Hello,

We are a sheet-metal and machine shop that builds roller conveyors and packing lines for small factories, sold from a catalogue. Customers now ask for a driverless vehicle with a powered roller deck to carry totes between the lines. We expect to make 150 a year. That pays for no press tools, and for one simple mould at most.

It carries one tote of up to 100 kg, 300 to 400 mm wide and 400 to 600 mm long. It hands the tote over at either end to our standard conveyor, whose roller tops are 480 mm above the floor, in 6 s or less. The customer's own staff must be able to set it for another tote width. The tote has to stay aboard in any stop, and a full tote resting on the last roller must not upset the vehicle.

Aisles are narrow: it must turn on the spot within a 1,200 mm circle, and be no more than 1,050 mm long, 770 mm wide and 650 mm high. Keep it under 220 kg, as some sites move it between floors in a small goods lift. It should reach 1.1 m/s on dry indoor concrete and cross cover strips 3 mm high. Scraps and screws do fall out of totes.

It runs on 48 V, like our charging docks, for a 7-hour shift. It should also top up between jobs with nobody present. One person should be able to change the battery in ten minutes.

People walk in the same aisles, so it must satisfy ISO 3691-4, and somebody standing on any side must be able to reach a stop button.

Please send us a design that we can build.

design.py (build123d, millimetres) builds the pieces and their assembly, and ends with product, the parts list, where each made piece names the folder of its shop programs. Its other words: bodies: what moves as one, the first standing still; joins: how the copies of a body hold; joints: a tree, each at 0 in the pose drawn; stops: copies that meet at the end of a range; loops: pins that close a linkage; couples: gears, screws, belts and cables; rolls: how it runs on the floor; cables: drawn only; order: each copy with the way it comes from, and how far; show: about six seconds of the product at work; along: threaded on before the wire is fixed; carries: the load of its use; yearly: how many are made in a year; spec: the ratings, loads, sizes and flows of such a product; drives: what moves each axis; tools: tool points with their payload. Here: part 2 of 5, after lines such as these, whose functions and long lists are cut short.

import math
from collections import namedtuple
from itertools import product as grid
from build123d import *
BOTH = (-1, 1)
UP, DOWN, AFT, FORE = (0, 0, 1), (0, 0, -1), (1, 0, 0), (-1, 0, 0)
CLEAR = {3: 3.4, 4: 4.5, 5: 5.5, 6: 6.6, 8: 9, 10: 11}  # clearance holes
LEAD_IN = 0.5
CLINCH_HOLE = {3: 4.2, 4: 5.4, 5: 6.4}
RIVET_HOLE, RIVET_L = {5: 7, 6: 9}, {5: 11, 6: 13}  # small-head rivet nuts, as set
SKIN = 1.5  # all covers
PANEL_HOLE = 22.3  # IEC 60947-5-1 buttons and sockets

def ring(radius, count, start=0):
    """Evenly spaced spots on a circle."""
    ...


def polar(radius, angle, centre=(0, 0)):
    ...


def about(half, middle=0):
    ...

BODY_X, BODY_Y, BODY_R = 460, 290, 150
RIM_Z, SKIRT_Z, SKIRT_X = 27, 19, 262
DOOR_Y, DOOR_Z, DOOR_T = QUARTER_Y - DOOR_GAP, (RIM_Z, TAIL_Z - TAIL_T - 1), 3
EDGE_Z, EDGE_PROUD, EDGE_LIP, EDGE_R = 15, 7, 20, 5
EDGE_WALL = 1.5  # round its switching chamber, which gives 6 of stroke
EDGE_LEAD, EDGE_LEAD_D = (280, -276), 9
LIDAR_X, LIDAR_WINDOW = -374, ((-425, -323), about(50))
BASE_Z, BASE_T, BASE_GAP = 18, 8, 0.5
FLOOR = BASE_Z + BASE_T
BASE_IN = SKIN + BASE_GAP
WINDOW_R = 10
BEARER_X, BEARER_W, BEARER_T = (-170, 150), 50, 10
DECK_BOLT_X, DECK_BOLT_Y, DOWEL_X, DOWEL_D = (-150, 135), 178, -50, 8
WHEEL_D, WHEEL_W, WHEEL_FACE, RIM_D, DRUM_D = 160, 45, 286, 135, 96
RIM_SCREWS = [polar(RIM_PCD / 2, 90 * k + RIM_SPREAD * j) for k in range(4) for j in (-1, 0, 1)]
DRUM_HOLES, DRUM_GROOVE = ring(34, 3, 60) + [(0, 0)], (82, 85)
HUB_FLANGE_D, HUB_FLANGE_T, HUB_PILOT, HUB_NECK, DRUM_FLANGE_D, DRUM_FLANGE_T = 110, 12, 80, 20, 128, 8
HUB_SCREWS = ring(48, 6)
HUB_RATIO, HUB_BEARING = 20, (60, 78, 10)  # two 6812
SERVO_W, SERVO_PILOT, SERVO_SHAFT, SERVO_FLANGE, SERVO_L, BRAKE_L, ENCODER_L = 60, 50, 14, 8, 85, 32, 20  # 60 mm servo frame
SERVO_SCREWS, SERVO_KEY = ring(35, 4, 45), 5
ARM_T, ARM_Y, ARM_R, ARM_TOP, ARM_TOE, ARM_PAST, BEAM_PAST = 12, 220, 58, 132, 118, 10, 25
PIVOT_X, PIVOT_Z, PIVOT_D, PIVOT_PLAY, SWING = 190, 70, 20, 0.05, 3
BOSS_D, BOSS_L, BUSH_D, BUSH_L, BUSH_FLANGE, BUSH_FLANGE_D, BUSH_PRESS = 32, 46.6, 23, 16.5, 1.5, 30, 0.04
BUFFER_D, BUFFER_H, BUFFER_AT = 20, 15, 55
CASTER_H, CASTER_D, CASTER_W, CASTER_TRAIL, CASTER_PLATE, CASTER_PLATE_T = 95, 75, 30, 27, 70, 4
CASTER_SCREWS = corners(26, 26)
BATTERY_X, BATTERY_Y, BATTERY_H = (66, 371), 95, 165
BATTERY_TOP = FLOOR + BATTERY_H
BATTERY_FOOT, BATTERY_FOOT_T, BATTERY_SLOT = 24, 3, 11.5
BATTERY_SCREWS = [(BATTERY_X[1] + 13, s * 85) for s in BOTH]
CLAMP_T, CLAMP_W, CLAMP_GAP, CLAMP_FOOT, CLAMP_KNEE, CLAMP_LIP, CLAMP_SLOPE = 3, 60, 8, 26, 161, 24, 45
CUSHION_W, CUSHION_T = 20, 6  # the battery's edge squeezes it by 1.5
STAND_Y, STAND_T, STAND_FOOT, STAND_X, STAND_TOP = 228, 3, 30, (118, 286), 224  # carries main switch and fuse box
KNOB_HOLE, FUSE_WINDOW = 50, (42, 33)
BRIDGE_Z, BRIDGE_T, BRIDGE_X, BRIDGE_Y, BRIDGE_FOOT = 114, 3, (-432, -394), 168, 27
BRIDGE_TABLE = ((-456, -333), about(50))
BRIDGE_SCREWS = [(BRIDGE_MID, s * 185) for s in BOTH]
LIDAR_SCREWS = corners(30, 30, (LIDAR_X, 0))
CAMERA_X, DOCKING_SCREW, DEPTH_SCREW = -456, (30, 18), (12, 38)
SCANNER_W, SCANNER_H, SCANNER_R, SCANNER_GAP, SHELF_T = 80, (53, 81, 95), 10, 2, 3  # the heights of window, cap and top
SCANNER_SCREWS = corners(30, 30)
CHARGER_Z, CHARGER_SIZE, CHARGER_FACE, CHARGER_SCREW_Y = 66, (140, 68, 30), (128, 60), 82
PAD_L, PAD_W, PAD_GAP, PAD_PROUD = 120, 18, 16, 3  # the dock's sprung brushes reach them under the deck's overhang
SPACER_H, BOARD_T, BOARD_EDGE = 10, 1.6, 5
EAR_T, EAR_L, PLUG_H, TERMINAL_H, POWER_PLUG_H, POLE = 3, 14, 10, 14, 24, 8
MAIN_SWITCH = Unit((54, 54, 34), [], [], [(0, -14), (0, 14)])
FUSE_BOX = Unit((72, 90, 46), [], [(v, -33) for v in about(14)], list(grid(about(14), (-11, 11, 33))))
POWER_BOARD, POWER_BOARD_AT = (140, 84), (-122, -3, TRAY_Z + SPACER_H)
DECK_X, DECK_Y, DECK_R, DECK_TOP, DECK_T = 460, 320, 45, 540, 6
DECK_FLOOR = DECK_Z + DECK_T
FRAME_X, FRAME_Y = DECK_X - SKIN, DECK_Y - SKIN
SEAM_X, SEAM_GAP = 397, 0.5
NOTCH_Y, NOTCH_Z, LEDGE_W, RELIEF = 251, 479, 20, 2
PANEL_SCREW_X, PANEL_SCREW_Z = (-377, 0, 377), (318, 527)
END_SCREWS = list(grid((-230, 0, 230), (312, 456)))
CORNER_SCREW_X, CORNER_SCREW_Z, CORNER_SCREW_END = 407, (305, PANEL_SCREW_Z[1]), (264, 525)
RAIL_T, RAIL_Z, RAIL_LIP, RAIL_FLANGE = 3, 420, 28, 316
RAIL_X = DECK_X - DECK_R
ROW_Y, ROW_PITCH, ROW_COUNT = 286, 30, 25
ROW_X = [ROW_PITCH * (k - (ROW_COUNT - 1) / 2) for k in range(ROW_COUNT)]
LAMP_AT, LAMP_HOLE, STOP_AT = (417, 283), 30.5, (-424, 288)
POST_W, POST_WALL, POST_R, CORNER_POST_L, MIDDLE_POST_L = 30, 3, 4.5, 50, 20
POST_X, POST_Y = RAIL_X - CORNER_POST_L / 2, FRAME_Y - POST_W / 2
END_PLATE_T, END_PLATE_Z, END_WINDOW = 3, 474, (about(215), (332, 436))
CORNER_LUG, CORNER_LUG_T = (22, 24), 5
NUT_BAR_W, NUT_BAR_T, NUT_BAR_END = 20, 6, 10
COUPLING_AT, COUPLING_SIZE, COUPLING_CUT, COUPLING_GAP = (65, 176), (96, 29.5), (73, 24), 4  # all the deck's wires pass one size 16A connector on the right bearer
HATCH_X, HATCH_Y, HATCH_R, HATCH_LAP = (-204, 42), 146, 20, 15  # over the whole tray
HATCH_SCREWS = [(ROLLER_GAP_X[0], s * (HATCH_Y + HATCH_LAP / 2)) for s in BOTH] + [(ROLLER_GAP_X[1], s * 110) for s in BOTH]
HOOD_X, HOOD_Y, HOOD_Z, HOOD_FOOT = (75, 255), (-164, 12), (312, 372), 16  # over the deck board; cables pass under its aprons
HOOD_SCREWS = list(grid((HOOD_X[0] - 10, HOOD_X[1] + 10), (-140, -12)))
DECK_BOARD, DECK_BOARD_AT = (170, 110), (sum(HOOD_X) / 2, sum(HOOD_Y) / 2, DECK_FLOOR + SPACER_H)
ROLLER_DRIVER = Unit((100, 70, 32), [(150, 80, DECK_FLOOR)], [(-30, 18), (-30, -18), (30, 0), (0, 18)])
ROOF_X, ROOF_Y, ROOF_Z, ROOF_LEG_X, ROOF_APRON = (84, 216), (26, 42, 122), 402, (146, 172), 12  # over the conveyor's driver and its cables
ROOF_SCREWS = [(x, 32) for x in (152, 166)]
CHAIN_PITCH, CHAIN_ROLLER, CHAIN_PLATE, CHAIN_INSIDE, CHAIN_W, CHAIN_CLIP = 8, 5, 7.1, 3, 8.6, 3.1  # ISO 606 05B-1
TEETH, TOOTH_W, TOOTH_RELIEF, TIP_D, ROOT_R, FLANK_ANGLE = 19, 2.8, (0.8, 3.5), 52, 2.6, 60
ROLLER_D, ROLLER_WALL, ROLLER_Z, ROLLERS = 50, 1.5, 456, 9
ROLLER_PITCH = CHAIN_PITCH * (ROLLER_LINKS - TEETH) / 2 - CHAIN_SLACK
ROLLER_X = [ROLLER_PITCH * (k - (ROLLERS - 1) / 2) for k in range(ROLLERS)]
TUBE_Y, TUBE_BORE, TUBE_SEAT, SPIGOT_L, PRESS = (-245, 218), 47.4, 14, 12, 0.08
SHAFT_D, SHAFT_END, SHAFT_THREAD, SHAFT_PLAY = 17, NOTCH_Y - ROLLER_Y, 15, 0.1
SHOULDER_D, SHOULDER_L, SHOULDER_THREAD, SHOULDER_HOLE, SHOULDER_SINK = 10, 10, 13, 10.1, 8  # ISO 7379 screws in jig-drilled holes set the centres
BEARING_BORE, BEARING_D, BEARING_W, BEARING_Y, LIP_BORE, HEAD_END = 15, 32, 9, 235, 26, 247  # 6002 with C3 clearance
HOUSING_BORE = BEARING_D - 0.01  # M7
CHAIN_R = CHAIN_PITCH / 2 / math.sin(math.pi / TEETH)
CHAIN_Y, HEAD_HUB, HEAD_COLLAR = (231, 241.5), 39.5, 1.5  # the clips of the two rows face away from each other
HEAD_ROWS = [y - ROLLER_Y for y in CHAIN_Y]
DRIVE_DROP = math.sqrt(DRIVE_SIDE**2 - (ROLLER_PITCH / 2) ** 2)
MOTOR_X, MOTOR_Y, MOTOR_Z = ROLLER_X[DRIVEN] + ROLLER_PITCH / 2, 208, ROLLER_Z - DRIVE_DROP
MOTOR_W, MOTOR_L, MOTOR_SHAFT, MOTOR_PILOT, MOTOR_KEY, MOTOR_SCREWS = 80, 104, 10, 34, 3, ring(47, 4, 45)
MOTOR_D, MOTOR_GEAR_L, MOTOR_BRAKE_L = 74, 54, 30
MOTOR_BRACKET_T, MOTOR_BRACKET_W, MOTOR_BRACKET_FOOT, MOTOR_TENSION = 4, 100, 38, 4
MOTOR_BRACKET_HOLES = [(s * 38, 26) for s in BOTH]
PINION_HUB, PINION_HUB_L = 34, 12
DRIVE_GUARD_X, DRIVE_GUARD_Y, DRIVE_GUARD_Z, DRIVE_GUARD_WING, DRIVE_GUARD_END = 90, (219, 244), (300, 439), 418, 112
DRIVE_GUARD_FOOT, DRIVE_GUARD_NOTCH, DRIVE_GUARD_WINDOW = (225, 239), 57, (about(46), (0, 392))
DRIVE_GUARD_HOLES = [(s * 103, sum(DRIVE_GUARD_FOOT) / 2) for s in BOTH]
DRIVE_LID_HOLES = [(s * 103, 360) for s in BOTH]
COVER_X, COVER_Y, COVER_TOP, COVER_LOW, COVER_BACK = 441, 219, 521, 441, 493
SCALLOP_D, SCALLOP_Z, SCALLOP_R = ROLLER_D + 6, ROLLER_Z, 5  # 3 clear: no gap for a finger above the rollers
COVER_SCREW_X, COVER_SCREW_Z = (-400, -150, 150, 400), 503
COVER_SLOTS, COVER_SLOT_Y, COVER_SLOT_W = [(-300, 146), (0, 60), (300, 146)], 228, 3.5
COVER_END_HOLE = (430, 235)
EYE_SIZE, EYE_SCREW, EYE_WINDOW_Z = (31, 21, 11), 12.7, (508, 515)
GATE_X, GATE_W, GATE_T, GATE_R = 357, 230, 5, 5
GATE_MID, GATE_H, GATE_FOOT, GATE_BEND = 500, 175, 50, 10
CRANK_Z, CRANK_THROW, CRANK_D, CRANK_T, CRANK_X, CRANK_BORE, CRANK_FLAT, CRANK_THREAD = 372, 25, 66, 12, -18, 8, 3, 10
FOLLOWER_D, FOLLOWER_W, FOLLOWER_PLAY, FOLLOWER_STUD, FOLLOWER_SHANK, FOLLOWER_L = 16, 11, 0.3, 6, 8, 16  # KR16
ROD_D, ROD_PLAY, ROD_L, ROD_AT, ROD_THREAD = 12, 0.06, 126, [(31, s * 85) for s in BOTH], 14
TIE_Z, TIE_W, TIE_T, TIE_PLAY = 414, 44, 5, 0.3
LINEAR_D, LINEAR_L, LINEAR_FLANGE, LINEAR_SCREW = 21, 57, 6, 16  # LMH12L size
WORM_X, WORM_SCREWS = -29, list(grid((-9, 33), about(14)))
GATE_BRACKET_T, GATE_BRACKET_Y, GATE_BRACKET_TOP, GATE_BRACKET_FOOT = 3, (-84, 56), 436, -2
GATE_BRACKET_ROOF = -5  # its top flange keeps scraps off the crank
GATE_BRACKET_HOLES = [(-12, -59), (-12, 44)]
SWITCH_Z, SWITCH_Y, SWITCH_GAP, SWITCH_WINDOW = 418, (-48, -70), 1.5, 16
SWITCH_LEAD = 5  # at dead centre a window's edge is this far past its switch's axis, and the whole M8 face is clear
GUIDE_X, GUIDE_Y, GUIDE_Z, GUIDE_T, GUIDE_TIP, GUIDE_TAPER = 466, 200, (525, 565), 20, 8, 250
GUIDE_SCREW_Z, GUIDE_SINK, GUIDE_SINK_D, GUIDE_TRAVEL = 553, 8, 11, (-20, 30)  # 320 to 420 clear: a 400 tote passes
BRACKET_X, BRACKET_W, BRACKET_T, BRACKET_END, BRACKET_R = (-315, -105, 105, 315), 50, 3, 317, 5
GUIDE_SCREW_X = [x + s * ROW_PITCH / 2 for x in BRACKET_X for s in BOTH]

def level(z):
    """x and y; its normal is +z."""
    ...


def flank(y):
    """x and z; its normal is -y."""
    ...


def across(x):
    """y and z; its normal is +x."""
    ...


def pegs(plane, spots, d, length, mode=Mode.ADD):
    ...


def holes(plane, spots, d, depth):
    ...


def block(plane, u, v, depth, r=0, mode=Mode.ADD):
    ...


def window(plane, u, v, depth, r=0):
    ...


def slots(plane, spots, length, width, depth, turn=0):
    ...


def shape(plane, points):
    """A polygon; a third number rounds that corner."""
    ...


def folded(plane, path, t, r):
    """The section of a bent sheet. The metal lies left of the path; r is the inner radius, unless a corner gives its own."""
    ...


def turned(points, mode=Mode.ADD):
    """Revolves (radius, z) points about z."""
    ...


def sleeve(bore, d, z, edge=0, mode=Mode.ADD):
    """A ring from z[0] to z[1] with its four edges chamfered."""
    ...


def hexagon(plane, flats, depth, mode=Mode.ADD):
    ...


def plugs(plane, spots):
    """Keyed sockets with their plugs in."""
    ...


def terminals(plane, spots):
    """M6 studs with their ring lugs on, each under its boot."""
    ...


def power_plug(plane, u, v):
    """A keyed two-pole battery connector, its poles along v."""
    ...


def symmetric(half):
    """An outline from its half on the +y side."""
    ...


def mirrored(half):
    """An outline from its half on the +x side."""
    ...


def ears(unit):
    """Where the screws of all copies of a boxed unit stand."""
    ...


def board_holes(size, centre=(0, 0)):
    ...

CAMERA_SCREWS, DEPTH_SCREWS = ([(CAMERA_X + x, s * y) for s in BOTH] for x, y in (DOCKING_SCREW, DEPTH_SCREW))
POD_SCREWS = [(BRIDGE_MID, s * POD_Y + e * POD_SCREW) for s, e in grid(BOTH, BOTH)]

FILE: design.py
def make_sensor_bridge():
    with BuildPart() as part:
        half = [(BRIDGE_Y + BRIDGE_FOOT, FLOOR + BRIDGE_T), (BRIDGE_Y, FLOOR + BRIDGE_T), (BRIDGE_Y, BRIDGE_Z)]
        extrude(folded(across(BRIDGE_X[0]), mirrored(half), BRIDGE_T, BRIDGE_T), BRIDGE_X[1] - BRIDGE_X[0])
        block(level(BRIDGE_Z), *BRIDGE_TABLE, -BRIDGE_T, 6)
        holes(level(FLOOR), BRIDGE_SCREWS, CLEAR[5], BRIDGE_T)
        holes(level(BRIDGE_Z), LIDAR_SCREWS + CAMERA_SCREWS + DEPTH_SCREWS + POD_SCREWS, CLEAR[4], -BRIDGE_T)
    return part.part


def board(size):
    with BuildPart() as part:
        block(level(0), about(size[0] / 2), about(size[1] / 2), BOARD_T)
        holes(level(0), board_holes(size), 3.2, BOARD_T)
    return part.part


def make_power_board():
    return board(POWER_BOARD)


def make_deck_board():
    return board(DECK_BOARD)


# Deck frame and panels
def on_deck(e, spots):
    """Spots of a gate's own frame, on the deck."""
    return [(e * (GATE_X + u), e * v) for u, v in spots]


DECK_BOLTS = [(x, s * DECK_BOLT_Y) for s in BOTH for x in DECK_BOLT_X]
DOWELS = [(DOWEL_X, s * DECK_BOLT_Y) for s in BOTH]
ROD_SPOTS = on_deck(-1, ROD_AT) + on_deck(1, ROD_AT)
GATE_BRACKET_SCREWS = on_deck(-1, GATE_BRACKET_HOLES) + on_deck(1, GATE_BRACKET_HOLES)
MOTOR_BRACKET_SCREWS = [(MOTOR_X + u, MOTOR_Y + v) for u, v in MOTOR_BRACKET_HOLES]
DRIVE_GUARD_SCREWS = [(MOTOR_X + u, y) for u, y in DRIVE_GUARD_HOLES]


def make_deck_plate():
    with BuildPart() as part:
        block(level(0), about(DECK_X), about(DECK_Y), DECK_T, DECK_R)
        window(level(0), HATCH_X, about(HATCH_Y), DECK_T, HATCH_R)
        window(level(0), *[about(size / 2 + COUPLING_GAP, middle) for size, middle in zip(COUPLING_SIZE, COUPLING_AT)], DECK_T, COUPLING_GAP)
        holes(level(0), DECK_BOLTS, CLEAR[10], DECK_T)
        holes(level(0), DOWELS[:1], DOWEL_D + 0.3, DECK_T)
        slots(level(0), DOWELS[1:], DOWEL_D + 3, DOWEL_D + 0.3, DECK_T, 90)
        holes(level(0), ROD_SPOTS, CLEAR[6], DECK_T)
        holes(level(0), GATE_BRACKET_SCREWS + MOTOR_BRACKET_SCREWS, 6, DECK_T)
        holes(level(0), DRIVE_GUARD_SCREWS, 5, DECK_T)
        holes(level(0), ears(ROLLER_DRIVER) + HATCH_SCREWS + HOOD_SCREWS + ROOF_SCREWS, 4, DECK_T)
        holes(level(0), board_holes(DECK_BOARD, DECK_BOARD_AT), 3, DECK_T)
    return part.part


def make_driver_roof():
    """Stands on one leg; the driver's cables pass beside it."""
    with BuildPart() as part:
        (front, back), (toe, heel, far) = ROOF_X, ROOF_Y
        path = [(toe, DECK_FLOOR), (heel, DECK_FLOOR), (heel, ROOF_Z), (far, ROOF_Z)]
        extrude(folded(across(front), path, SKIN, SKIN), back - front)
        for u in ((front, ROOF_LEG_X[0]), (ROOF_LEG_X[1], back)):
            window(level(DECK_FLOOR), u, (toe, heel), ROOF_Z - ROOF_APRON - DECK_FLOOR)
        holes(level(DECK_FLOOR), ROOF_SCREWS, CLEAR[4], SKIN)
    return part.part


def make_hatch_lid():
    with BuildPart() as part:
        block(level(0), (HATCH_X[0] - HATCH_LAP, HATCH_X[1] + HATCH_LAP), about(HATCH_Y + HATCH_LAP), SKIN, HATCH_R)
        holes(level(0), HATCH_SCREWS, CLEAR[4], SKIN)
    return part.part


def make_board_hood():
    with BuildPart() as part:
        (front, back), (left, right), (low, top), foot, gap = HOOD_X, HOOD_Y, HOOD_Z, DECK_FLOOR + SKIN, 3 * SKIN
        hat = [(back + HOOD_FOOT, foot), (back, foot), (back, top), (front, top), (front, foot), (front - HOOD_FOOT, foot)]
        extrude(folded(flank(right - gap), hat, SKIN, SKIN), right - left - 2 * gap)
        extrude(folded(across(front + gap), [(right, low), (right, top), (left, top), (left, low)], SKIN, SKIN), back - front - 2 * gap)
        holes(level(DECK_FLOOR), HOOD_SCREWS, CLEAR[4], SKIN)
    return part.part


CORNER_POST_HOLES = [(6, PANEL_SCREW_X[2] - POST_X, PANEL_SCREW_Z[0] - DECK_FLOOR), (5, CORNER_SCREW_X - POST_X, CORNER_SCREW_Z[0] - DECK_FLOOR)]  # rivet nut, x, z
MIDDLE_POST_HOLES = [(6, 0, PANEL_SCREW_Z[0] - DECK_FLOOR)]


def post(length, threads):
    with BuildPart() as part:
        block(level(0), about(length / 2), about(POST_W / 2), RAIL_Z - DECK_FLOOR, POST_R)
        window(level(0), about(length / 2 - POST_WALL), about(POST_W / 2 - POST_WALL), RAIL_Z - DECK_FLOOR, POST_R - POST_WALL)
        for size, x, z in threads:
            holes(flank(POST_W / 2), [(x, z)], RIVET_HOLE[size], POST_W)
    return part.part


def make_corner_post():
    return post(CORNER_POST_L, CORNER_POST_HOLES)


def make_middle_post():
    return post(MIDDLE_POST_L, MIDDLE_POST_HOLES)


def make_roller_rail():
    with BuildPart() as part:
        path = [(FRAME_Y, DECK_TOP - RAIL_LIP), (FRAME_Y, DECK_TOP), (NOTCH_Y, DECK_TOP), (NOTCH_Y, RAIL_Z), (RAIL_FLANGE, RAIL_Z)]
        extrude(folded(across(-FRAME_X), path, RAIL_T, RAIL_T), 2 * FRAME_X)
        block(level(RAIL_Z), about(FRAME_X), about(FRAME_Y), DECK_TOP - RAIL_Z, DECK_R - SKIN, Mode.INTERSECT)
        past_bend = 2 * RAIL_T + 1
        for e in BOTH:
            window(level(RAIL_Z), (e * RAIL_X, e * FRAME_X), (FRAME_Y - past_bend, FRAME_Y), DECK_TOP - RAIL_Z)
            window(level(RAIL_Z), (e * RAIL_X, e * FRAME_X), (NOTCH_Y, FRAME_Y), past_bend)
        holes(level(DECK_TOP), [(x, ROW_Y) for x in ROW_X], CLEAR[6], -RAIL_T)
        holes(level(DECK_TOP), [LAMP_AT], LAMP_HOLE, -RAIL_T)
        holes(level(DECK_TOP), [STOP_AT], PANEL_HOLE, -RAIL_T)
        holes(flank(NOTCH_Y), [(x, ROLLER_Z) for x in ROLLER_X], SHOULDER_HOLE, -RAIL_T)
        holes(flank(NOTCH_Y), [(x, COVER_SCREW_Z) for x in COVER_SCREW_X], CLEAR[4], -RAIL_T)
        holes(flank(FRAME_Y), [(x, PANEL_SCREW_Z[1]) for x in PANEL_SCREW_X], RIVET_HOLE[6], RAIL_T)
        holes(flank(FRAME_Y), [(e * CORNER_SCREW_X, CORNER_SCREW_Z[1]) for e in BOTH], RIVET_HOLE[5], RAIL_T)
    return part.part


def make_nut_bar():
    """Carries the threads of the rail's row of holes."""
    with BuildPart() as part:
        block(level(0), about(ROW_X[-1] + NUT_BAR_END), about(NUT_BAR_W / 2), NUT_BAR_T, 3)
        holes(level(0), [(x, 0) for x in ROW_X], 6, NUT_BAR_T)
    return part.part


def make_rod_tie():
    """Holds the tops of a gate's rods, from post to post."""
    with BuildPart() as part:
        block(level(0), about(TIE_W / 2), about(FRAME_Y - POST_W), TIE_T)
        holes(level(0), [(GATE_X + u - POST_X, v) for u, v in ROD_AT], ROD_D + TIE_PLAY, TIE_T)
    return part.part


def make_end_plate():
    with BuildPart() as part:
        block(level(0), about(NOTCH_Y), (DECK_FLOOR, END_PLATE_Z), END_PLATE_T)
        window(level(0), *END_WINDOW, END_PLATE_T, WINDOW_R)
        holes(level(0), END_SCREWS, RIVET_HOLE[6], END_PLATE_T)
    return part.part


def make_corner_lug():
    with BuildPart() as part:
        web, top = NOTCH_Y + RAIL_T - CORNER_SCREW_END[0], DECK_TOP - RAIL_T - CORNER_SCREW_END[1]
        far, low = web + CORNER_LUG[0], top - CORNER_LUG[1]
        extrude(shape(level(0), [(web, low), (far, low, 4), (far, top), (web, top, RAIL_T + 1)]), CORNER_LUG_T / 2, both=True)
        holes(level(-CORNER_LUG_T / 2), [(0, 0)], 5, CORNER_LUG_T)
    return part.part


def make_side_panel():
    with BuildPart() as part:
        block(level(0), about(SEAM_X - SEAM_GAP), (DECK_FLOOR + SEAM_GAP, DECK_TOP), SKIN, 1)
        holes(level(0), list(grid(PANEL_SCREW_X, PANEL_SCREW_Z)), CLEAR[6], SKIN)
    return part.part


def make_end_cover():
    with BuildPart() as part:
        low, ledge_y, root = DECK_FLOOR + SEAM_GAP, NOTCH_Y - RELIEF, NOTCH_Z - 4 * SKIN
        path = [(SEAM_X + SEAM_GAP, -DECK_Y), (DECK_X, -DECK_Y), (DECK_X, DECK_Y), (SEAM_X + SEAM_GAP, DECK_Y)]
        extrude(folded(level(low), path, SKIN, DECK_R - SKIN), DECK_TOP - low)
        window(across(DECK_X), about(NOTCH_Y), (root, DECK_TOP), -SKIN)
        extrude(folded(flank(ledge_y), [(DECK_X, root), (DECK_X, NOTCH_Z), (DECK_X - LEDGE_W, NOTCH_Z)], SKIN, SKIN), 2 * ledge_y)
        holes(across(DECK_X), END_SCREWS, CLEAR[6], -SKIN)
        holes(across(DECK_X), [(s * CORNER_SCREW_END[0], CORNER_SCREW_END[1]) for s in BOTH], CLEAR[5], -SKIN)
        holes(flank(DECK_Y), [(CORNER_SCREW_X, z) for z in CORNER_SCREW_Z], CLEAR[5], 2 * DECK_Y)
    return part.part


def roller_cover():
    """The scalloped channel over the roller ends."""
    path = [(NOTCH_Y, COVER_BACK), (NOTCH_Y, COVER_TOP), (COVER_Y, COVER_TOP), (COVER_Y, COVER_LOW)]
    extrude(folded(across(-COVER_X), path, SKIN, SKIN), 2 * COVER_X)
    slots(flank(COVER_Y), [(x, SCALLOP_Z - SCALLOP_D / 2) for x in ROLLER_X], 2 * SCALLOP_D, SCALLOP_D, -SKIN, 90)
    for e in BOTH:
        window(flank(COVER_Y), (e * ROLLER_X[-1], e * COVER_X), (COVER_LOW, SCALLOP_Z + SCALLOP_D / 2), -SKIN)
    across_leg = edges().filter_by(Axis.Y).filter_by_position(Axis.Y, COVER_Y, COVER_Y + SKIN).group_by(Axis.Z)
    fillet(across_leg[0] + [edge for group in across_leg[1:] for edge in group if abs(edge.center().X) > COVER_X - 1 and edge.center().Z < COVER_BACK], SCALLOP_R)
    for x, length in COVER_SLOTS:
        slots(level(COVER_TOP), [(x, COVER_SLOT_Y)], length, COVER_SLOT_W, -SKIN)
    holes(level(COVER_TOP), [(e * COVER_END_HOLE[0], COVER_END_HOLE[1]) for e in BOTH], CLEAR[3], -SKIN)
    holes(flank(NOTCH_Y), [(x, COVER_SCREW_Z) for x in COVER_SCREW_X], CLINCH_HOLE[4], SKIN)


def make_chain_cover():
    with BuildPart() as part:
        roller_cover()
    return part.part


def make_sensor_cover():
    with BuildPart() as part:
        roller_cover()
        for x, length in COVER_SLOTS:
            window(flank(COVER_Y), about(length / 2 - EYE_SCREW, x), EYE_WINDOW_Z, -SKIN, 2)
    return part.part


# Rollers: z runs across the deck, from its middle to the chain side
def make_roller_tube():
    with BuildPart() as part:
        sleeve(ROLLER_D - 2 * ROLLER_WALL, ROLLER_D, TUBE_Y)
        holes(level(TUBE_Y[0]), [(0, 0)], TUBE_BORE, TUBE_SEAT)
        holes(level(TUBE_Y[1]), [(0, 0)], TUBE_BORE, -TUBE_SEAT)
    return part.part


def make_roller_shaft():
    """On the chain side the screw's shoulder enters the shaft, and its head clamps the rail; on the other it bottoms on the shaft."""
    with BuildPart() as part:
        seat = BEARING_BORE / 2
        half = [(0, SHAFT_END), (seat - LEAD_IN, SHAFT_END), (seat, SHAFT_END - LEAD_IN), (seat, BEARING_Y - SHAFT_PLAY), (SHAFT_D / 2, BEARING_Y - SHAFT_PLAY)]
        turned(symmetric(half))
        holes(level(-SHAFT_END), [(0, 0)], 8, SHAFT_THREAD)
        holes(level(SHAFT_END), [(0, 0)], 8, -SHOULDER_SINK - SHAFT_THREAD)
        holes(level(SHAFT_END), [(0, 0)], SHOULDER_D, -SHOULDER_SINK)
    return part.part


def housing_profile(shoulder, outside):
    """A bearing housing whose spigot is pressed into the tube up to z = shoulder."""
    mouth, spigot, seat, lip = shoulder - SPIGOT_L, (TUBE_BORE + PRESS) / 2, HOUSING_BORE / 2, BEARING_Y + BEARING_W
    inside = [(LIP_BORE / 2, HEAD_END), (LIP_BORE / 2, lip), (seat, lip), (seat, mouth + LEAD_IN), (seat + LEAD_IN, mouth)]
    return inside + [(spigot - LEAD_IN, mouth), (spigot, mouth + 2 * LEAD_IN), (spigot, shoulder), (ROLLER_D / 2, shoulder)] + outside


def make_roller_cap():
    with BuildPart() as part:
        turned(housing_profile(-TUBE_Y[0], [(ROLLER_D / 2, HEAD_END - LEAD_IN), (ROLLER_D / 2 - LEAD_IN, HEAD_END)]))
    return part.part

def tooth_ring(hub, z):
    """The section of a row of teeth round z, their sides relieved toward the tip."""
    side, deep = TOOTH_RELIEF
    half = [(hub, -TOOTH_W / 2), (TIP_D / 2 - deep, -TOOTH_W / 2), (TIP_D / 2, side - TOOTH_W / 2)]
    return [(r, z + along) for r, along in symmetric(half)]


def tooth_gaps(z, depth):
    """Cuts the 05B tooth gaps, the first on +y."""
    left, right = (polar(ROOT_R, 270 + s * FLANK_ANGLE, (0, CHAIN_R)) for s in BOTH)
    with BuildSketch(level(z), mode=Mode.PRIVATE) as gap:
        with BuildLine():
            ThreePointArc(left, (0, CHAIN_R - ROOT_R), right)
            Polyline(right, polar(2 * ROOT_R - 1, FLANK_ANGLE, right), polar(2 * ROOT_R - 1, 180 - FLANK_ANGLE, left), left)
        make_face()
    for k in range(TEETH):
        extrude(gap.sketch.rotate(Axis.Z, 360 * k / TEETH), depth, dir=UP, mode=Mode.SUBTRACT)


def make_sprocket_head():
    with BuildPart() as part:
        collar, hub = TUBE_Y[1] + HEAD_COLLAR, HEAD_HUB / 2
        discs = [point for z in HEAD_ROWS for point in tooth_ring(hub, z)]
        turned(housing_profile(TUBE_Y[1], [(ROLLER_D / 2, collar), (hub, collar), *discs, (hub, HEAD_END)]))
        tooth_gaps(HEAD_ROWS[0] - TOOTH_W / 2, HEAD_ROWS[1] - HEAD_ROWS[0] + TOOTH_W)
    return part.part


def make_motor_bracket():
    with BuildPart() as part:
        centre = MOTOR_Z - DECK_FLOOR
        path = [(0, centre + MOTOR_W / 2 + 5), (0, 0), (MOTOR_BRACKET_FOOT, 0)]
        extrude(folded(across(-MOTOR_BRACKET_W / 2), path, MOTOR_BRACKET_T, MOTOR_BRACKET_T), MOTOR_BRACKET_W)
        slots(flank(0), [(0, centre)], MOTOR_PILOT + 1 + MOTOR_TENSION, MOTOR_PILOT + 1, -MOTOR_BRACKET_T, 90)
        slots(flank(0), [(u, centre + v) for u, v in MOTOR_SCREWS], CLEAR[5] + MOTOR_TENSION, CLEAR[5], -MOTOR_BRACKET_T, 90)
        holes(level(0), MOTOR_BRACKET_HOLES, CLEAR[6], MOTOR_BRACKET_T)
    return part.part


def make_drive_guard():
    """With its lid, it boxes in the motor's chain loop; x = 0 is the motor's axis."""
    with BuildPart() as part:
        (near, far), (low, top), half, end = DRIVE_GUARD_Y, DRIVE_GUARD_Z, DRIVE_GUARD_X, DRIVE_GUARD_END
        extrude(folded(level(low), mirrored([(end, far - SKIN), (half, far - SKIN), (half, near)])[::-1], SKIN, SKIN), top - low)
        for e in BOTH:
            window(level(DRIVE_GUARD_WING), (e * (half - 4 * SKIN), e * end), DRIVE_GUARD_Y, top - DRIVE_GUARD_WING)
            foot = [(e * half, low), (e * half, DECK_FLOOR + SKIN), (e * end, DECK_FLOOR + SKIN)]
            extrude(folded(flank(DRIVE_GUARD_FOOT[1]), foot[::-e], SKIN, SKIN), DRIVE_GUARD_FOOT[1] - DRIVE_GUARD_FOOT[0])
        window(flank(near), *DRIVE_GUARD_WINDOW, -SKIN, 4)
        holes(flank(near), [(e * ROLLER_PITCH / 2, ROLLER_Z) for e in BOTH], DRIVE_GUARD_NOTCH, -SKIN)
        holes(flank(far), DRIVE_LID_HOLES, CLINCH_HOLE[4], SKIN)
        holes(level(DECK_FLOOR), DRIVE_GUARD_HOLES, CLEAR[5], SKIN)
    return part.part


def make_drive_lid():
    with BuildPart() as part:
        block(level(0), about(DRIVE_GUARD_END), (DRIVE_GUARD_Z[0], DRIVE_GUARD_WING), SKIN, 4)
        holes(level(0), DRIVE_LID_HOLES, CLEAR[4], SKIN)
    return part.part


# Stop gates: x = 0 is the middle of the plate, +x the near end of the deck
GATE_LOW = GATE_MID - GATE_H
LINEAR_SCREWS = [(u, v + s * LINEAR_SCREW) for u, v in ROD_AT for s in BOTH]


def make_gate_plate():
    with BuildPart() as part:
        extrude(folded(flank(GATE_W / 2), [(-GATE_T / 2, GATE_MID), (-GATE_T / 2, GATE_LOW), (GATE_FOOT, GATE_LOW)], GATE_T, GATE_BEND), GATE_W)
        fillet(part.edges().filter_by(Axis.X).group_by(Axis.Z)[-1], GATE_R)
        slot = FOLLOWER_D + FOLLOWER_PLAY
        slots(across(-GATE_T / 2), [(0, CRANK_Z)], 2 * CRANK_THROW + slot + 2, slot, GATE_T)
        holes(across(-GATE_T / 2), [(y, SWITCH_Z - s * (CRANK_THROW - SWITCH_LEAD + SWITCH_WINDOW / 2)) for y, s in zip(SWITCH_Y, BOTH)], SWITCH_WINDOW, GATE_T)
        holes(level(GATE_LOW), ROD_AT, ROD_D + 2, GATE_T)
        holes(level(GATE_LOW), LINEAR_SCREWS, 4, GATE_T)
    return part.part


def make_gate_bracket():
    with BuildPart() as part:
        path = [(GATE_BRACKET_ROOF, GATE_BRACKET_TOP), (WORM_X, GATE_BRACKET_TOP), (WORM_X, DECK_FLOOR), (GATE_BRACKET_FOOT, DECK_FLOOR)]
        extrude(folded(flank(GATE_BRACKET_Y[1]), path, GATE_BRACKET_T, GATE_BRACKET_T), GATE_BRACKET_Y[1] - GATE_BRACKET_Y[0])
        holes(across(WORM_X), [(0, CRANK_Z)], 12.4, GATE_BRACKET_T)
        holes(across(WORM_X), [(y, CRANK_Z + z) for y, z in WORM_SCREWS], CLEAR[4], GATE_BRACKET_T)
        holes(across(WORM_X), [(y, SWITCH_Z) for y in SWITCH_Y], 8.4, GATE_BRACKET_T)
        holes(level(DECK_FLOOR), GATE_BRACKET_HOLES, CLEAR[6], GATE_BRACKET_T)
        for x, y in GATE_BRACKET_HOLES:  # a key reaches the foot's screws through these notches
            window(level(GATE_BRACKET_TOP), (x - 7, 0), about(7, y), -GATE_BRACKET_T)
    return part.part


def make_gate_rod():
    with BuildPart() as part:
        pegs(level(0), [(0, 0)], ROD_D - ROD_PLAY, ROD_L)
        chamfer(part.edges().filter_by(GeomType.CIRCLE), LEAD_IN)
        holes(level(0), [(0, 0)], 6, ROD_THREAD)
    return part.part


def make_crank():
    with BuildPart() as part:
        sleeve(CRANK_BORE, CRANK_D, (0, CRANK_T), LEAD_IN)
        holes(level(0), [(CRANK_THROW, 0)], FOLLOWER_STUD, CRANK_T)
        grub = Plane((0, 0, CRANK_T / 2), z_dir=FORE)
        holes(grub, [(0, 0)], 5, CRANK_D / 2)
        holes(grub.offset(CRANK_BORE / 2 + CRANK_THREAD), [(0, 0)], CLEAR[5], CRANK_D / 2)
    return part.part


# Guides
def make_guide_strip():
    """Lies on its outer face."""
    with BuildPart() as part:
        half = [(GUIDE_X, 0), (GUIDE_X, GUIDE_TIP), (GUIDE_TAPER, GUIDE_T)]
        height, screw = GUIDE_Z[1] - GUIDE_Z[0], GUIDE_SCREW_Z - GUIDE_Z[0]
        extrude(shape(flank(height), mirrored(half)), height)
        spots = [(x, screw) for x in GUIDE_SCREW_X]
        holes(level(0), spots, CLEAR[5], GUIDE_T)
        holes(level(GUIDE_SINK), spots, GUIDE_SINK_D, GUIDE_T)
    return part.part


def make_guide_bracket():
    """Its origin lies between its two clamp screws. The strip's screws are tapped straight into it, and only lightly tightened."""
    with BuildPart() as part:
        inner, height = GUIDE_Y - ROW_Y, GUIDE_Z[1] - DECK_TOP
        extrude(folded(across(-BRACKET_W / 2), [(inner, height), (inner, 0), (BRACKET_END - ROW_Y, 0)], BRACKET_T, BRACKET_T), BRACKET_W)
        fillet(part.edges().filter_by(Axis.Y).group_by(Axis.Z)[-1], BRACKET_R)
        fillet(part.edges().filter_by(Axis.Z).group_by(Axis.Y)[-1], BRACKET_R)
        slots(level(0), [(s * ROW_PITCH / 2, -sum(GUIDE_TRAVEL) / 2) for s in BOTH], GUIDE_TRAVEL[1] - GUIDE_TRAVEL[0] + 6, CLEAR[6], BRACKET_T, 90)
        holes(flank(inner), [(s * ROW_PITCH / 2, GUIDE_SCREW_Z - DECK_TOP) for s in BOTH], 5, -BRACKET_T)
    return part.part


# Bought: fasteners
def shank(d, length):
    tip = min(0.12 * d, 0.6)
    return [(d / 2, 0), (d / 2, tip - length), (d / 2 - tip, -length), (0, -length)]


def make_cap_screw(d, length):
    """ISO 4762."""
    head, key = {4: (7, 3), 5: (8.5, 4), 6: (10, 5), 8: (13, 6), 10: (16, 8)}[d]
    with BuildPart() as part:
        turned([(0, d), (head / 2 - d / 12, d), (head / 2, 0.9 * d), (head / 2, 0), *shank(d, length)])
        hexagon(level(d), key, -0.55 * d, Mode.SUBTRACT)
    return part.part


def dome(head, height, d, length):
    with BuildSketch(Plane.XZ) as section:
        with BuildLine():
            rim, crown = (head / 2, 0.15 * height), (0.22 * head, height)
            Polyline(rim, (head / 2, 0), *shank(d, length), (0, height), crown)
            RadiusArc(crown, rim, 0.6 * head)
        make_face()
    revolve(section.sketch, Axis.Z)


def make_button_screw(d, length):
    """ISO 7380."""
    head, key = {3: (5.7, 2), 4: (7.6, 2.5), 5: (9.5, 3), 6: (10.5, 4), 8: (14, 5)}[d]
    with BuildPart() as part:
        dome(head, 0.55 * d, d, length)
        hexagon(level(0.55 * d), key, -0.33 * d, Mode.SUBTRACT)
    return part.part


def make_shoulder_screw():
    """ISO 7379, 10 x 10, M8."""
    with BuildPart() as part:
        r = SHOULDER_D / 2 - 0.02
        turned([(0, 7), (7.4, 7), (8, 6.4), (8, 0), (r, 0), (r, -SHOULDER_L), *[(u, z - SHOULDER_L) for u, z in shank(8, SHOULDER_THREAD)]])
        hexagon(level(7), 5, -4.2, Mode.SUBTRACT)
    return part.part


def make_truss_screw():
    """JIS B 1111, M6 x 16."""
    with BuildPart() as part:
        dome(14, 3.4, 6, 16)
        window(level(3.4), about(2.8), about(0.6), -2.2)
        window(level(3.4), about(0.6), about(2.8), -2.2)
    return part.part


def make_sunk_screw():
    """ISO 10642, M4 x 10."""
    with BuildPart() as part:
        turned([(0, 0), (4.48, 0), (2, -2.48), *shank(4, 10)[1:]])
        hexagon(level(0), 2.5, -1.8, Mode.SUBTRACT)
    return part.part


def make_set_screw(d, length):
    """ISO 4026."""
    with BuildPart() as part:
        turned([(0, 0), *shank(d, length)])
        hexagon(level(0), d / 2, -0.39 * length, Mode.SUBTRACT)
    return part.part


def make_clinch_nut(d):
    (body, height), neck = {3: (6.3, 1.5), 4: (7.9, 2), 5: (8.7, 2)}[d], CLINCH_HOLE[d]
    with BuildPart() as part:
        turned([(d / 2, -0.9), (neck / 2, -0.9), (neck / 2, 0), (body / 2, 0), (body / 2, height), (d / 2, height)])
    return part.part


def make_rivet_nut(d):
    """Flush with z = 0. A tapped sleeve, without its small head and the bulge behind the sheet."""
    with BuildPart() as part:
        sleeve(d, RIVET_HOLE[d], (-RIVET_L[d], 0))
    return part.part


def make_nut(d, flats, height):
    with BuildPart() as part:
        hexagon(level(0), flats, height)
        holes(level(0), [(0, 0)], d, height)
    return part.part


def make_dowel():
    """ISO 2338, 8 x 16."""
    with BuildPart() as part:
        pegs(level(0), [(0, 0)], DOWEL_D, BEARER_T + DECK_T)
        chamfer(part.edges().filter_by(GeomType.CIRCLE), 0.8)
    return part.part


def make_board_spacer():
    with BuildPart() as part:
        hexagon(level(0), 5.5, SPACER_H)
        pegs(level(0), [(0, 0)], 3, -5)
        holes(level(SPACER_H), [(0, 0)], 3, -7)
    return part.part


# Bought: running gear. The drive unit's z runs outward from the rocker's face.
WHEEL_OUT = WHEEL_FACE - ARM_Y
WHEEL_IN = WHEEL_OUT - WHEEL_W
DRUM_IN = WHEEL_IN - DRUM_FLANGE_T
HUB_ROOM = (DRUM_IN + 2 * HUB_BEARING[2] + 2, WHEEL_OUT - 8)
SERVO_END = -HUB_NECK - SERVO_L
SERVO_PLUGS = [SERVO_END + 15, SERVO_END - BRAKE_L / 2, SERVO_END - BRAKE_L - ENCODER_L / 2]


def make_reducer_carrier():
    with BuildPart() as part:
        pilot, spindle = HUB_PILOT / 2 - 0.02, HUB_BEARING[0] / 2
        outside = [(pilot - 1, -HUB_NECK), (pilot, 1 - HUB_NECK), (pilot, 0), (HUB_FLANGE_D / 2, 0), (HUB_FLANGE_D / 2, HUB_FLANGE_T), (spindle, HUB_FLANGE_T), (spindle, HUB_ROOM[0])]
        turned(outside + [(7.1, HUB_ROOM[0]), (7.1, 14), (15, 14), (15, 4 - HUB_NECK), (SERVO_PILOT / 2, 4 - HUB_NECK), (SERVO_PILOT / 2, -HUB_NECK)])
        pegs(level(HUB_ROOM[0]), ring(23, 3), 31, HUB_ROOM[1] - HUB_ROOM[0] - 2)  # two stages of planets drawn as one, without teeth
        holes(level(0), HUB_SCREWS, 6, HUB_FLANGE_T)
        holes(level(-HUB_NECK), SERVO_SCREWS, 5, 12)
    return part.part


def make_reducer_bearing():
    """Rings and balls as one."""
    with BuildPart() as part:
        sleeve(HUB_BEARING[0], HUB_BEARING[1] - 0.1, (0, HUB_BEARING[2]), LEAD_IN)
    return part.part


def make_reducer_sun():
    with BuildPart() as part:
        turned([(0, 10), (SERVO_SHAFT / 2, 10), (SERVO_SHAFT / 2, -14), (13, -14), (13, 13.9), (7, 13.9), (7, HUB_ROOM[1] - 1), (0, HUB_ROOM[1] - 1)])
        window(level(-14), about(SERVO_KEY / 2), (0, SERVO_SHAFT / 2 + 2.3), 24)
    return part.part


def make_reducer_drum():
    with BuildPart() as part:
        room, body = HUB_BEARING[1] / 2, DRUM_D / 2 - 0.02
        outside = [(DRUM_FLANGE_D / 2, DRUM_IN), (DRUM_FLANGE_D / 2, WHEEL_IN), (body, WHEEL_IN), (body, WHEEL_OUT - 1), (body - 1, WHEEL_OUT), (0, WHEEL_OUT)]
        turned(outside + [(0, HUB_ROOM[1]), (room, HUB_ROOM[1]), (room, DRUM_IN)])
        holes(level(DRUM_IN), RIM_SCREWS, 5, DRUM_FLANGE_T)
        holes(level(WHEEL_OUT), DRUM_HOLES, 5, -4)
        sleeve(*DRUM_GROOVE, (WHEEL_OUT - 1, WHEEL_OUT), mode=Mode.SUBTRACT)
    return part.part


def servo_section(z, length):
    block(level(z), about(SERVO_W / 2), about(SERVO_W / 2), -length, 6)
    holes(level(z), ring(37, 4, 45), 16, -length)


def make_servo_stator():
    with BuildPart() as part:
        block(level(-HUB_NECK), about(SERVO_W / 2), about(SERVO_W / 2), -SERVO_FLANGE, 6)
        servo_section(-HUB_NECK - SERVO_FLANGE, SERVO_L - SERVO_FLANGE)
        pegs(level(-HUB_NECK), [(0, 0)], SERVO_PILOT - 0.04, 3)
        holes(level(SERVO_END), [(0, 0)], SERVO_SHAFT + 0.1, SERVO_L + 3)
        holes(level(SERVO_END + 14), [(0, 0)], 31, SERVO_L - 28)
        holes(level(-HUB_NECK), SERVO_SCREWS, CLEAR[5], -SERVO_FLANGE)
        terminals(flank(SERVO_W / 2).reverse(), [(0, -SERVO_PLUGS[0])])  # its round power connector
    return part.part


def make_servo_rotor():
    with BuildPart() as part:
        pegs(level(SERVO_END - BRAKE_L - 8), [(0, 0)], SERVO_SHAFT, SERVO_L + BRAKE_L + 38)
        pegs(level(SERVO_END + 16), [(0, 0)], 30, SERVO_L - 32)
        pegs(level(SERVO_END - 12), [(0, 0)], 44, 4)  # brake disc
        block(level(-12), about(SERVO_KEY / 2), (0, SERVO_SHAFT / 2 + 2), 20)  # DIN 6885 key
    return part.part


def make_servo_brake():
    with BuildPart() as part:
        servo_section(SERVO_END, BRAKE_L)
        holes(level(SERVO_END), [(0, 0)], SERVO_SHAFT + 1, -BRAKE_L)
        holes(level(SERVO_END - 12.3), [(0, 0)], 46, 4.6)
        plugs(flank(SERVO_W / 2).reverse(), [(0, -SERVO_PLUGS[1])])
    return part.part


def make_servo_encoder():
    with BuildPart() as part:
        servo_section(SERVO_END - BRAKE_L, ENCODER_L)
        holes(level(SERVO_END - BRAKE_L), [(0, 0)], SERVO_SHAFT + 2, -9)
        plugs(flank(SERVO_W / 2).reverse(), [(0, -SERVO_PLUGS[2])])
    return part.part


def make_pivot_bush():
    with BuildPart() as part:
        sleeve(PIVOT_D, BUSH_D + BUSH_PRESS, (BUSH_FLANGE - BUSH_L, 0))
        sleeve(PIVOT_D, BUSH_FLANGE_D, (0, BUSH_FLANGE))
    return part.part


def make_buffer():
    with BuildPart() as part:
        pegs(level(0), [(0, 0)], BUFFER_D, BUFFER_H)
        pegs(level(0), [(0, 0)], 6, -BASE_T)
    return part.part


def make_caster_plate():
    with BuildPart() as part:
        block(level(CASTER_H), about(CASTER_PLATE / 2), about(CASTER_PLATE / 2), -CASTER_PLATE_T, 6)
        pegs(level(CASTER_H), [(0, 0)], 54, -11)
        pegs(level(CASTER_H), [(0, 0)], 12, -17)
        holes(level(CASTER_H), CASTER_SCREWS, CLEAR[6], -CASTER_PLATE_T)
    return part.part


def make_caster_fork():
    with BuildPart() as part:
        crown, axle = CASTER_H - 11.1, (CASTER_TRAIL, CASTER_D / 2)
        sleeve(12.1, 54, (crown - 6, crown))
        cheek = [(-19, crown - 3), (19, crown - 3), (axle[0] + 14, axle[1] - 12, 8), (axle[0] - 10, axle[1] - 12, 8)]
        for y in (-CASTER_W / 2 - 0.5, CASTER_W / 2 + 3.5):
            extrude(shape(flank(y), cheek), 3)
        pegs(flank(CASTER_W / 2 + 5), [axle], 10, CASTER_W + 10)
    return part.part


def make_caster_wheel():
    with BuildPart() as part:
        half = [(5.05, CASTER_W / 2), (12, CASTER_W / 2), (14, CASTER_W / 2 - 5), (27, CASTER_W / 2 - 5), (29, CASTER_W / 2), (CASTER_D / 2, CASTER_W / 2, 3)]
        turned(symmetric(half))
    return part.part


def make_safety_edge():
    """Runs round the tail, flush with the floor that the battery slides over; the nose takes the same one."""
    with BuildPart() as part:
        out, rim = -BODY_Y - EDGE_PROUD, BASE_IN - BODY_Y
        front, back, low, high = out + EDGE_WALL, rim - EDGE_WALL, EDGE_Z + EDGE_WALL, FLOOR - EDGE_WALL
        section = [(out, EDGE_Z, EDGE_R), (rim + EDGE_LIP, EDGE_Z), (rim + EDGE_LIP, BASE_Z), (rim, BASE_Z), (rim, FLOOR), (out, FLOOR, EDGE_R)]
        chamber = [(front, low, EDGE_R - EDGE_WALL), (back, low), (back, high), (front, high, EDGE_R - EDGE_WALL)]
        for outline, end, mode in ((section, SKIRT_X + 1, Mode.ADD), (chamber, SKIRT_X + 1 + EDGE_WALL, Mode.SUBTRACT)):
            with BuildLine(mode=Mode.PRIVATE) as path:
                FilletPolyline((end, -BODY_Y), (BODY_X, -BODY_Y), (BODY_X, BODY_Y), (end, BODY_Y), radius=BODY_R)
            sweep(shape(across(end), outline), path.wire(), mode=mode)
        pegs(level(BASE_Z), [EDGE_LEAD], EDGE_LEAD_D - 1, BASE_T + 2)  # its lead's gland
    return part.part


# Bought: conveyor and gates
def make_bearing_ring(bore, d):
    with BuildPart() as part:
        sleeve(bore, d, (0, BEARING_W))
    return part.part


def chain_pins(centres):
    """The pins of a loop that runs clockwise over these sprockets, from the top of the first."""
    pins, lead = [], 0
    for a, b, c in zip(centres, centres[1:] + centres[:1], centres[2:] + centres[:2]):
        way, onward = (math.degrees(math.atan2(q[1] - p[1], q[0] - p[0])) for p, q in ((a, b), (b, c)))
        straight, arc = round(4 * math.dist(a, b) / CHAIN_PITCH) / 4, (way - onward) % 360 * TEETH / 360  # in links; the slack is spread along the straights
        while lead < straight + arc - 0.1:
            on_straight = polar(lead / straight * math.dist(a, b), way, polar(CHAIN_R, way + 90, a))
            pins.append(on_straight if lead < straight else polar(CHAIN_R, way + 90 - (lead - straight) * 360 / TEETH, b))
            lead += 1
        lead -= straight + arc
    return pins


ROLLER_LOOP = [(0, 0), (ROLLER_PITCH, 0)]
DRIVE_LOOP = ROLLER_LOOP + [(ROLLER_PITCH / 2, -DRIVE_DROP)]


def make_chain(centres):
    """The clip of its connecting link faces +z."""
    pins = chain_pins(centres)
    links, plate = list(zip(pins, pins[1:] + pins[:1])), 0.85
    with BuildPart() as part:
        pegs(level(-CHAIN_W / 2), pins, 2.3, CHAIN_W)
        pegs(level(-CHAIN_INSIDE / 2), pins, CHAIN_ROLLER, CHAIN_INSIDE)
        for k in range(2):
            with BuildSketch(mode=Mode.PRIVATE) as plates:
                for a, b in links[k::2]:
                    SlotCenterPoint(((a[0] + b[0]) / 2, (a[1] + b[1]) / 2), b, CHAIN_PLATE)
            for s in BOTH:
                extrude(Pos(0, 0, s * (CHAIN_INSIDE / 2 + k * (plate + 0.05))) * plates.sketch, plate, dir=(0, 0, s))
        a, b = links[5]
        pegs(level(CHAIN_W / 2), [a, b], 2.3, CHAIN_CLIP)
        block(level(CHAIN_W / 2), (a[0] - 3, b[0] + 3), about(2.8, a[1]), 0.8, 2)
    return part.part


MOTOR_PLUGS = [-MOTOR_L + 12, -MOTOR_L - MOTOR_BRAKE_L / 2]


def make_conveyor_motor():
    """z runs outward from the gearhead's face."""
    with BuildPart() as part:
        block(level(0), about(MOTOR_W / 2), about(MOTOR_W / 2), -MOTOR_GEAR_L, 5)
        pegs(level(-MOTOR_GEAR_L), [(0, 0)], MOTOR_D, MOTOR_GEAR_L - MOTOR_L)
        pegs(level(0), [(0, 0)], MOTOR_PILOT, 2)
        holes(level(2), [(0, 0)], MOTOR_SHAFT + 0.1, -22)
        holes(level(0), MOTOR_SCREWS, 5, -12)
        plugs(across(1 - MOTOR_D / 2).reverse(), [(0, -MOTOR_PLUGS[0])])
    return part.part


def make_conveyor_brake():
    """Its disc and springs are not drawn."""
    with BuildPart() as part:
        pegs(level(-MOTOR_L), [(0, 0)], MOTOR_D, -MOTOR_BRAKE_L)
        chamfer(part.edges().sort_by(Axis.Z)[0], 2)
        plugs(across(1 - MOTOR_D / 2).reverse(), [(0, -MOTOR_PLUGS[1])])
    return part.part


PINION_Z = CHAIN_Y[0] - MOTOR_Y + TOOTH_W / 2


def make_conveyor_shaft():
    with BuildPart() as part:
        pegs(level(-19.9), [(0, 0)], MOTOR_SHAFT, 47)
        block(level(6), about(MOTOR_KEY / 2), (0, MOTOR_SHAFT / 2 + 1.2), 18)  # DIN 6885 key
    return part.part


def make_motor_sprocket():
    with BuildPart() as part:
        low = PINION_Z - TOOTH_W - PINION_HUB_L
        sleeve(MOTOR_SHAFT, PINION_HUB, (low, PINION_Z))
        turned(tooth_ring(MOTOR_SHAFT / 2, PINION_Z - TOOTH_W / 2))
        tooth_gaps(PINION_Z - TOOTH_W, TOOTH_W)
        window(level(low), about(MOTOR_KEY / 2), (0, MOTOR_SHAFT / 2 + 1.4), PINION_Z - low)
        holes(Plane((0, 0, low + 5), z_dir=AFT), [(0, 0)], 5, PINION_HUB / 2)
    return part.part


WORM_PLUG = (98, -18)


def make_gate_motor():
    """z runs outward from the gear case's face."""
    with BuildPart() as part:
        block(level(0), (-17, 41), about(20), -36, 4)
        pegs(across(41), [(0, WORM_PLUG[1])], 31, WORM_PLUG[0] - 41)
        pegs(level(0), [(0, 0)], 12, 2)
        holes(level(2), [(0, 0)], CRANK_BORE + 0.1, -22)
        holes(level(0), WORM_SCREWS, 4, -8)
        plugs(across(WORM_PLUG[0]), [(0, WORM_PLUG[1])])
    return part.part


def make_gate_shaft():
    with BuildPart() as part:
        end = CRANK_X + CRANK_T - WORM_X - 1
        pegs(level(end), [(0, 0)], CRANK_BORE - 0.02, -end - 19.9)
        window(level(end), (-CRANK_BORE, -CRANK_FLAT), about(CRANK_BORE), -CRANK_T)
    return part.part


def make_cam_follower():
    """Its needle-borne roller and its stud as one."""
    with BuildPart() as part:
        pegs(level(1), [(0, 0)], FOLLOWER_D, FOLLOWER_W)
        pegs(level(0), [(0, 0)], 11, 1)
        pegs(level(0), [(0, 0)], FOLLOWER_STUD, -FOLLOWER_L)
        hexagon(level(FOLLOWER_W + 1), 3, -3, Mode.SUBTRACT)
    return part.part


def make_linear_bush():
    with BuildPart() as part:
        with BuildSketch():
            SlotOverall(42, 27, rotation=90)
        extrude(amount=LINEAR_FLANGE)
        pegs(level(0), [(0, 0)], LINEAR_D, LINEAR_L)
        holes(level(0), [(0, 0)], ROD_D, LINEAR_L)
        holes(level(0), [(0, s * LINEAR_SCREW) for s in BOTH], CLEAR[4], LINEAR_FLANGE)
    return part.part


GATE_SWITCH_L = 36


def make_gate_switch():
    with BuildPart() as part:
        pegs(level(0), [(0, 0)], 8, -GATE_SWITCH_L)
    return part.part


def make_photocell():
    """Hangs under z = 0 and looks to -y."""
    with BuildPart() as part:
        block(level(0), about(EYE_SIZE[0] / 2), (-4.5, EYE_SIZE[1] - 4.5), -EYE_SIZE[2], 1.5)
        holes(level(0), [(s * EYE_SCREW, 0) for s in BOTH], 3, -8)
        pegs(flank(-4.5), [(s * 4, -7.5) for s in BOTH], 6, 0.5)
    return part.part


# Bought: electrics
def case(unit):
    length, width, height = unit.size
    block(level(0), about(length / 2), about(width / 2), height, 3)
    block(level(0), about(length / 2 + EAR_L), about(min(width / 2 - 4, 24)), EAR_T, 3)
    holes(level(0), [(s * (length + EAR_L) / 2, 0) for s in BOTH], CLEAR[4], EAR_T)


def make_unit(unit):
    with BuildPart() as part:
        case(unit)
        plugs(level(unit.size[2]), unit.plugs)
        if unit.terminals:
            terminals(level(unit.size[2]), unit.terminals)
    return part.part


FLUSH = BODY_Y - SKIN - 1 - STAND_Y - STAND_T  # knob and fuse lid end just inside the skin


def spindle(top, play=0):
    """The main switch's spindle; its collar keeps the knob in the case."""
    return [(0, top - 7 - play), (8 + play, top - 7 - play), (8 + play, top - 4), (5 + play, top - 4), (5 + play, top), (0, top)]


def make_main_switch():
    """Its terminals are on its back."""
    with BuildPart() as part:
        case(MAIN_SWITCH)
        turned(spindle(MAIN_SWITCH.size[2], 0.1), Mode.SUBTRACT)
        terminals(level(0).reverse(), MAIN_SWITCH.terminals)
    return part.part


def make_main_switch_knob():
    with BuildPart() as part:
        top = MAIN_SWITCH.size[2]
        pegs(level(top), [(0, 0)], KNOB_HOLE - 6, 8)
        turned(spindle(top))
        block(level(top), about(KNOB_HOLE / 2 - 4), about(5), FLUSH - top, 4)
        holes(flank(5), [(12, FLUSH - 7)], 6, 10)  # for a padlock
    return part.part


def make_fuse_holder():
    """Its terminals are on its back, its fuses under the lid in front."""
    with BuildPart() as part:
        case(FUSE_BOX)
        block(level(0), about(FUSE_WINDOW[1] - 2), about(FUSE_WINDOW[0] - 2), FLUSH, 3)
        slots(level(FLUSH), [(18, 0)], 36, 8, -5, 90)  # finger grip
        plugs(level(0).reverse(), FUSE_BOX.plugs)
        terminals(level(0).reverse(), FUSE_BOX.terminals)
    return part.part


BATTERY_PLUG, BATTERY_CAN, HANDLE_Y, HANDLE_Z = (64, 136), (-64, 100), 45, 75


def make_battery():
    with BuildPart() as part:
        back = BATTERY_X[1]
        block(flank(BATTERY_Y), BATTERY_X, (FLOOR, BATTERY_TOP), 2 * BATTERY_Y, 4)
        block(level(FLOOR), (back - 10, back + BATTERY_FOOT), about(BATTERY_Y), BATTERY_FOOT_T)
        slots(level(FLOOR), BATTERY_SCREWS, BATTERY_SLOT, CLEAR[5], BATTERY_FOOT_T)
        handle = [(back, -HANDLE_Y), (back + 36, -HANDLE_Y), (back + 36, HANDLE_Y), (back, HANDLE_Y)]
        extrude(folded(level(HANDLE_Z), handle, 6, 6), 12)
        power_plug(across(back), *BATTERY_PLUG)
        plugs(across(back), [BATTERY_CAN])
    return part.part


def make_battery_cushion():
    with BuildPart() as part:
        block(level(0), about(CUSHION_W / 2), about(CLAMP_W / 2), CUSHION_T)
    return part.part


PAD_SPOTS = [(0, s * (PAD_W + PAD_GAP) / 2) for s in BOTH]
CHARGER_PLUG = (-20, 0)


def pad(plane, mode=Mode.ADD):
    """A copper contact, its foot moulded into the block."""
    block(plane.offset(-2), about(PAD_L / 2), about(PAD_W / 2), 2 + PAD_PROUD, 3, mode)
    block(plane.offset(-5), about(PAD_L / 2 + 2), about(PAD_W / 2 + 2), 3, 3, mode)


def make_charge_block():
    """Lies against the door at z = 0, and looks out through it."""
    with BuildPart() as part:
        length, width, depth = CHARGER_SIZE
        block(level(0), about(length / 2), about(width / 2), -depth, 3)
        block(level(0), about(CHARGER_FACE[0] / 2), about(CHARGER_FACE[1] / 2), DOOR_T, 3)
        block(level(0), about(CHARGER_SCREW_Y + 8), about(12), -9, 3)
        holes(level(0), [(s * CHARGER_SCREW_Y, 0) for s in BOTH], 5, -9)
        for u, v in PAD_SPOTS:
            pad(Plane((u, v, DOOR_T)), Mode.SUBTRACT)
        power_plug(Plane((length / 2, 0, 0), UP, AFT), *CHARGER_PLUG)
    return part.part


def make_charge_pad():
    with BuildPart() as part:
        pad(level(0))
    return part.part


LIDAR_Z, LIDAR_COLLAR_W, LIDAR_COLLAR_H = (174, 222, 235), 82, 8
LIDAR_W, LIDAR_PLUGS = 94, [(y, 152) for y in (-24, 0, 24)]

def make_lidar_base():
    with BuildPart() as part:
        shoulder = LIDAR_Z[0] - LIDAR_COLLAR_H
        block(level(BRIDGE_Z), about(LIDAR_W / 2), about(LIDAR_W / 2), shoulder - BRIDGE_Z, 14)
        fillet(part.edges().group_by(Axis.Z)[-1], 3)
        block(level(shoulder), about(LIDAR_COLLAR_W / 2), about(LIDAR_COLLAR_W / 2), LIDAR_COLLAR_H, 24)
        fillet(part.edges().group_by(Axis.Z)[-1], 6)
        holes(level(BRIDGE_Z), [(x - LIDAR_X, y) for x, y in LIDAR_SCREWS], 4, 9)
        plugs(across(LIDAR_W / 2), LIDAR_PLUGS)
    return part.part


def make_lidar_window():
    with BuildPart() as part:
        turned([(0, LIDAR_Z[0]), (32, LIDAR_Z[0]), (35, LIDAR_Z[1]), (0, LIDAR_Z[1])])
    return part.part


def make_lidar_cap():
    with BuildPart() as part:
        extrude(shape(level(LIDAR_Z[1]), symmetric([(-41, 36, 20), (39, 39, 10)])), LIDAR_Z[2] - LIDAR_Z[1])
        fillet(part.edges().group_by(Axis.Z)[-1], 4)
    return part.part


SCANNER_PLUGS = [(x, 20) for x in (-20, 0, 20)]


def make_rear_scanner():
    with BuildPart() as part:
        low, high, top = SCANNER_H
        block(level(0), about(SCANNER_W / 2), about(SCANNER_W / 2), low, SCANNER_R)
        turned([(0, low), (30, low), (35, high), (37, high), (37, top, 4), (0, top)])
        holes(level(0), SCANNER_SCREWS, 4, 9)
        plugs(flank(-SCANNER_W / 2), SCANNER_PLUGS)
    return part.part


Camera = namedtuple("Camera", "depth half height screw z plug")
DOCKING_CAMERA = Camera(34, 30, 38, DOCKING_SCREW, BRIDGE_Z, (22, 22))
DEPTH_CAMERA = Camera(24, 45, -28, DEPTH_SCREW, BRIDGE_Z - BRIDGE_T, (14, -17))
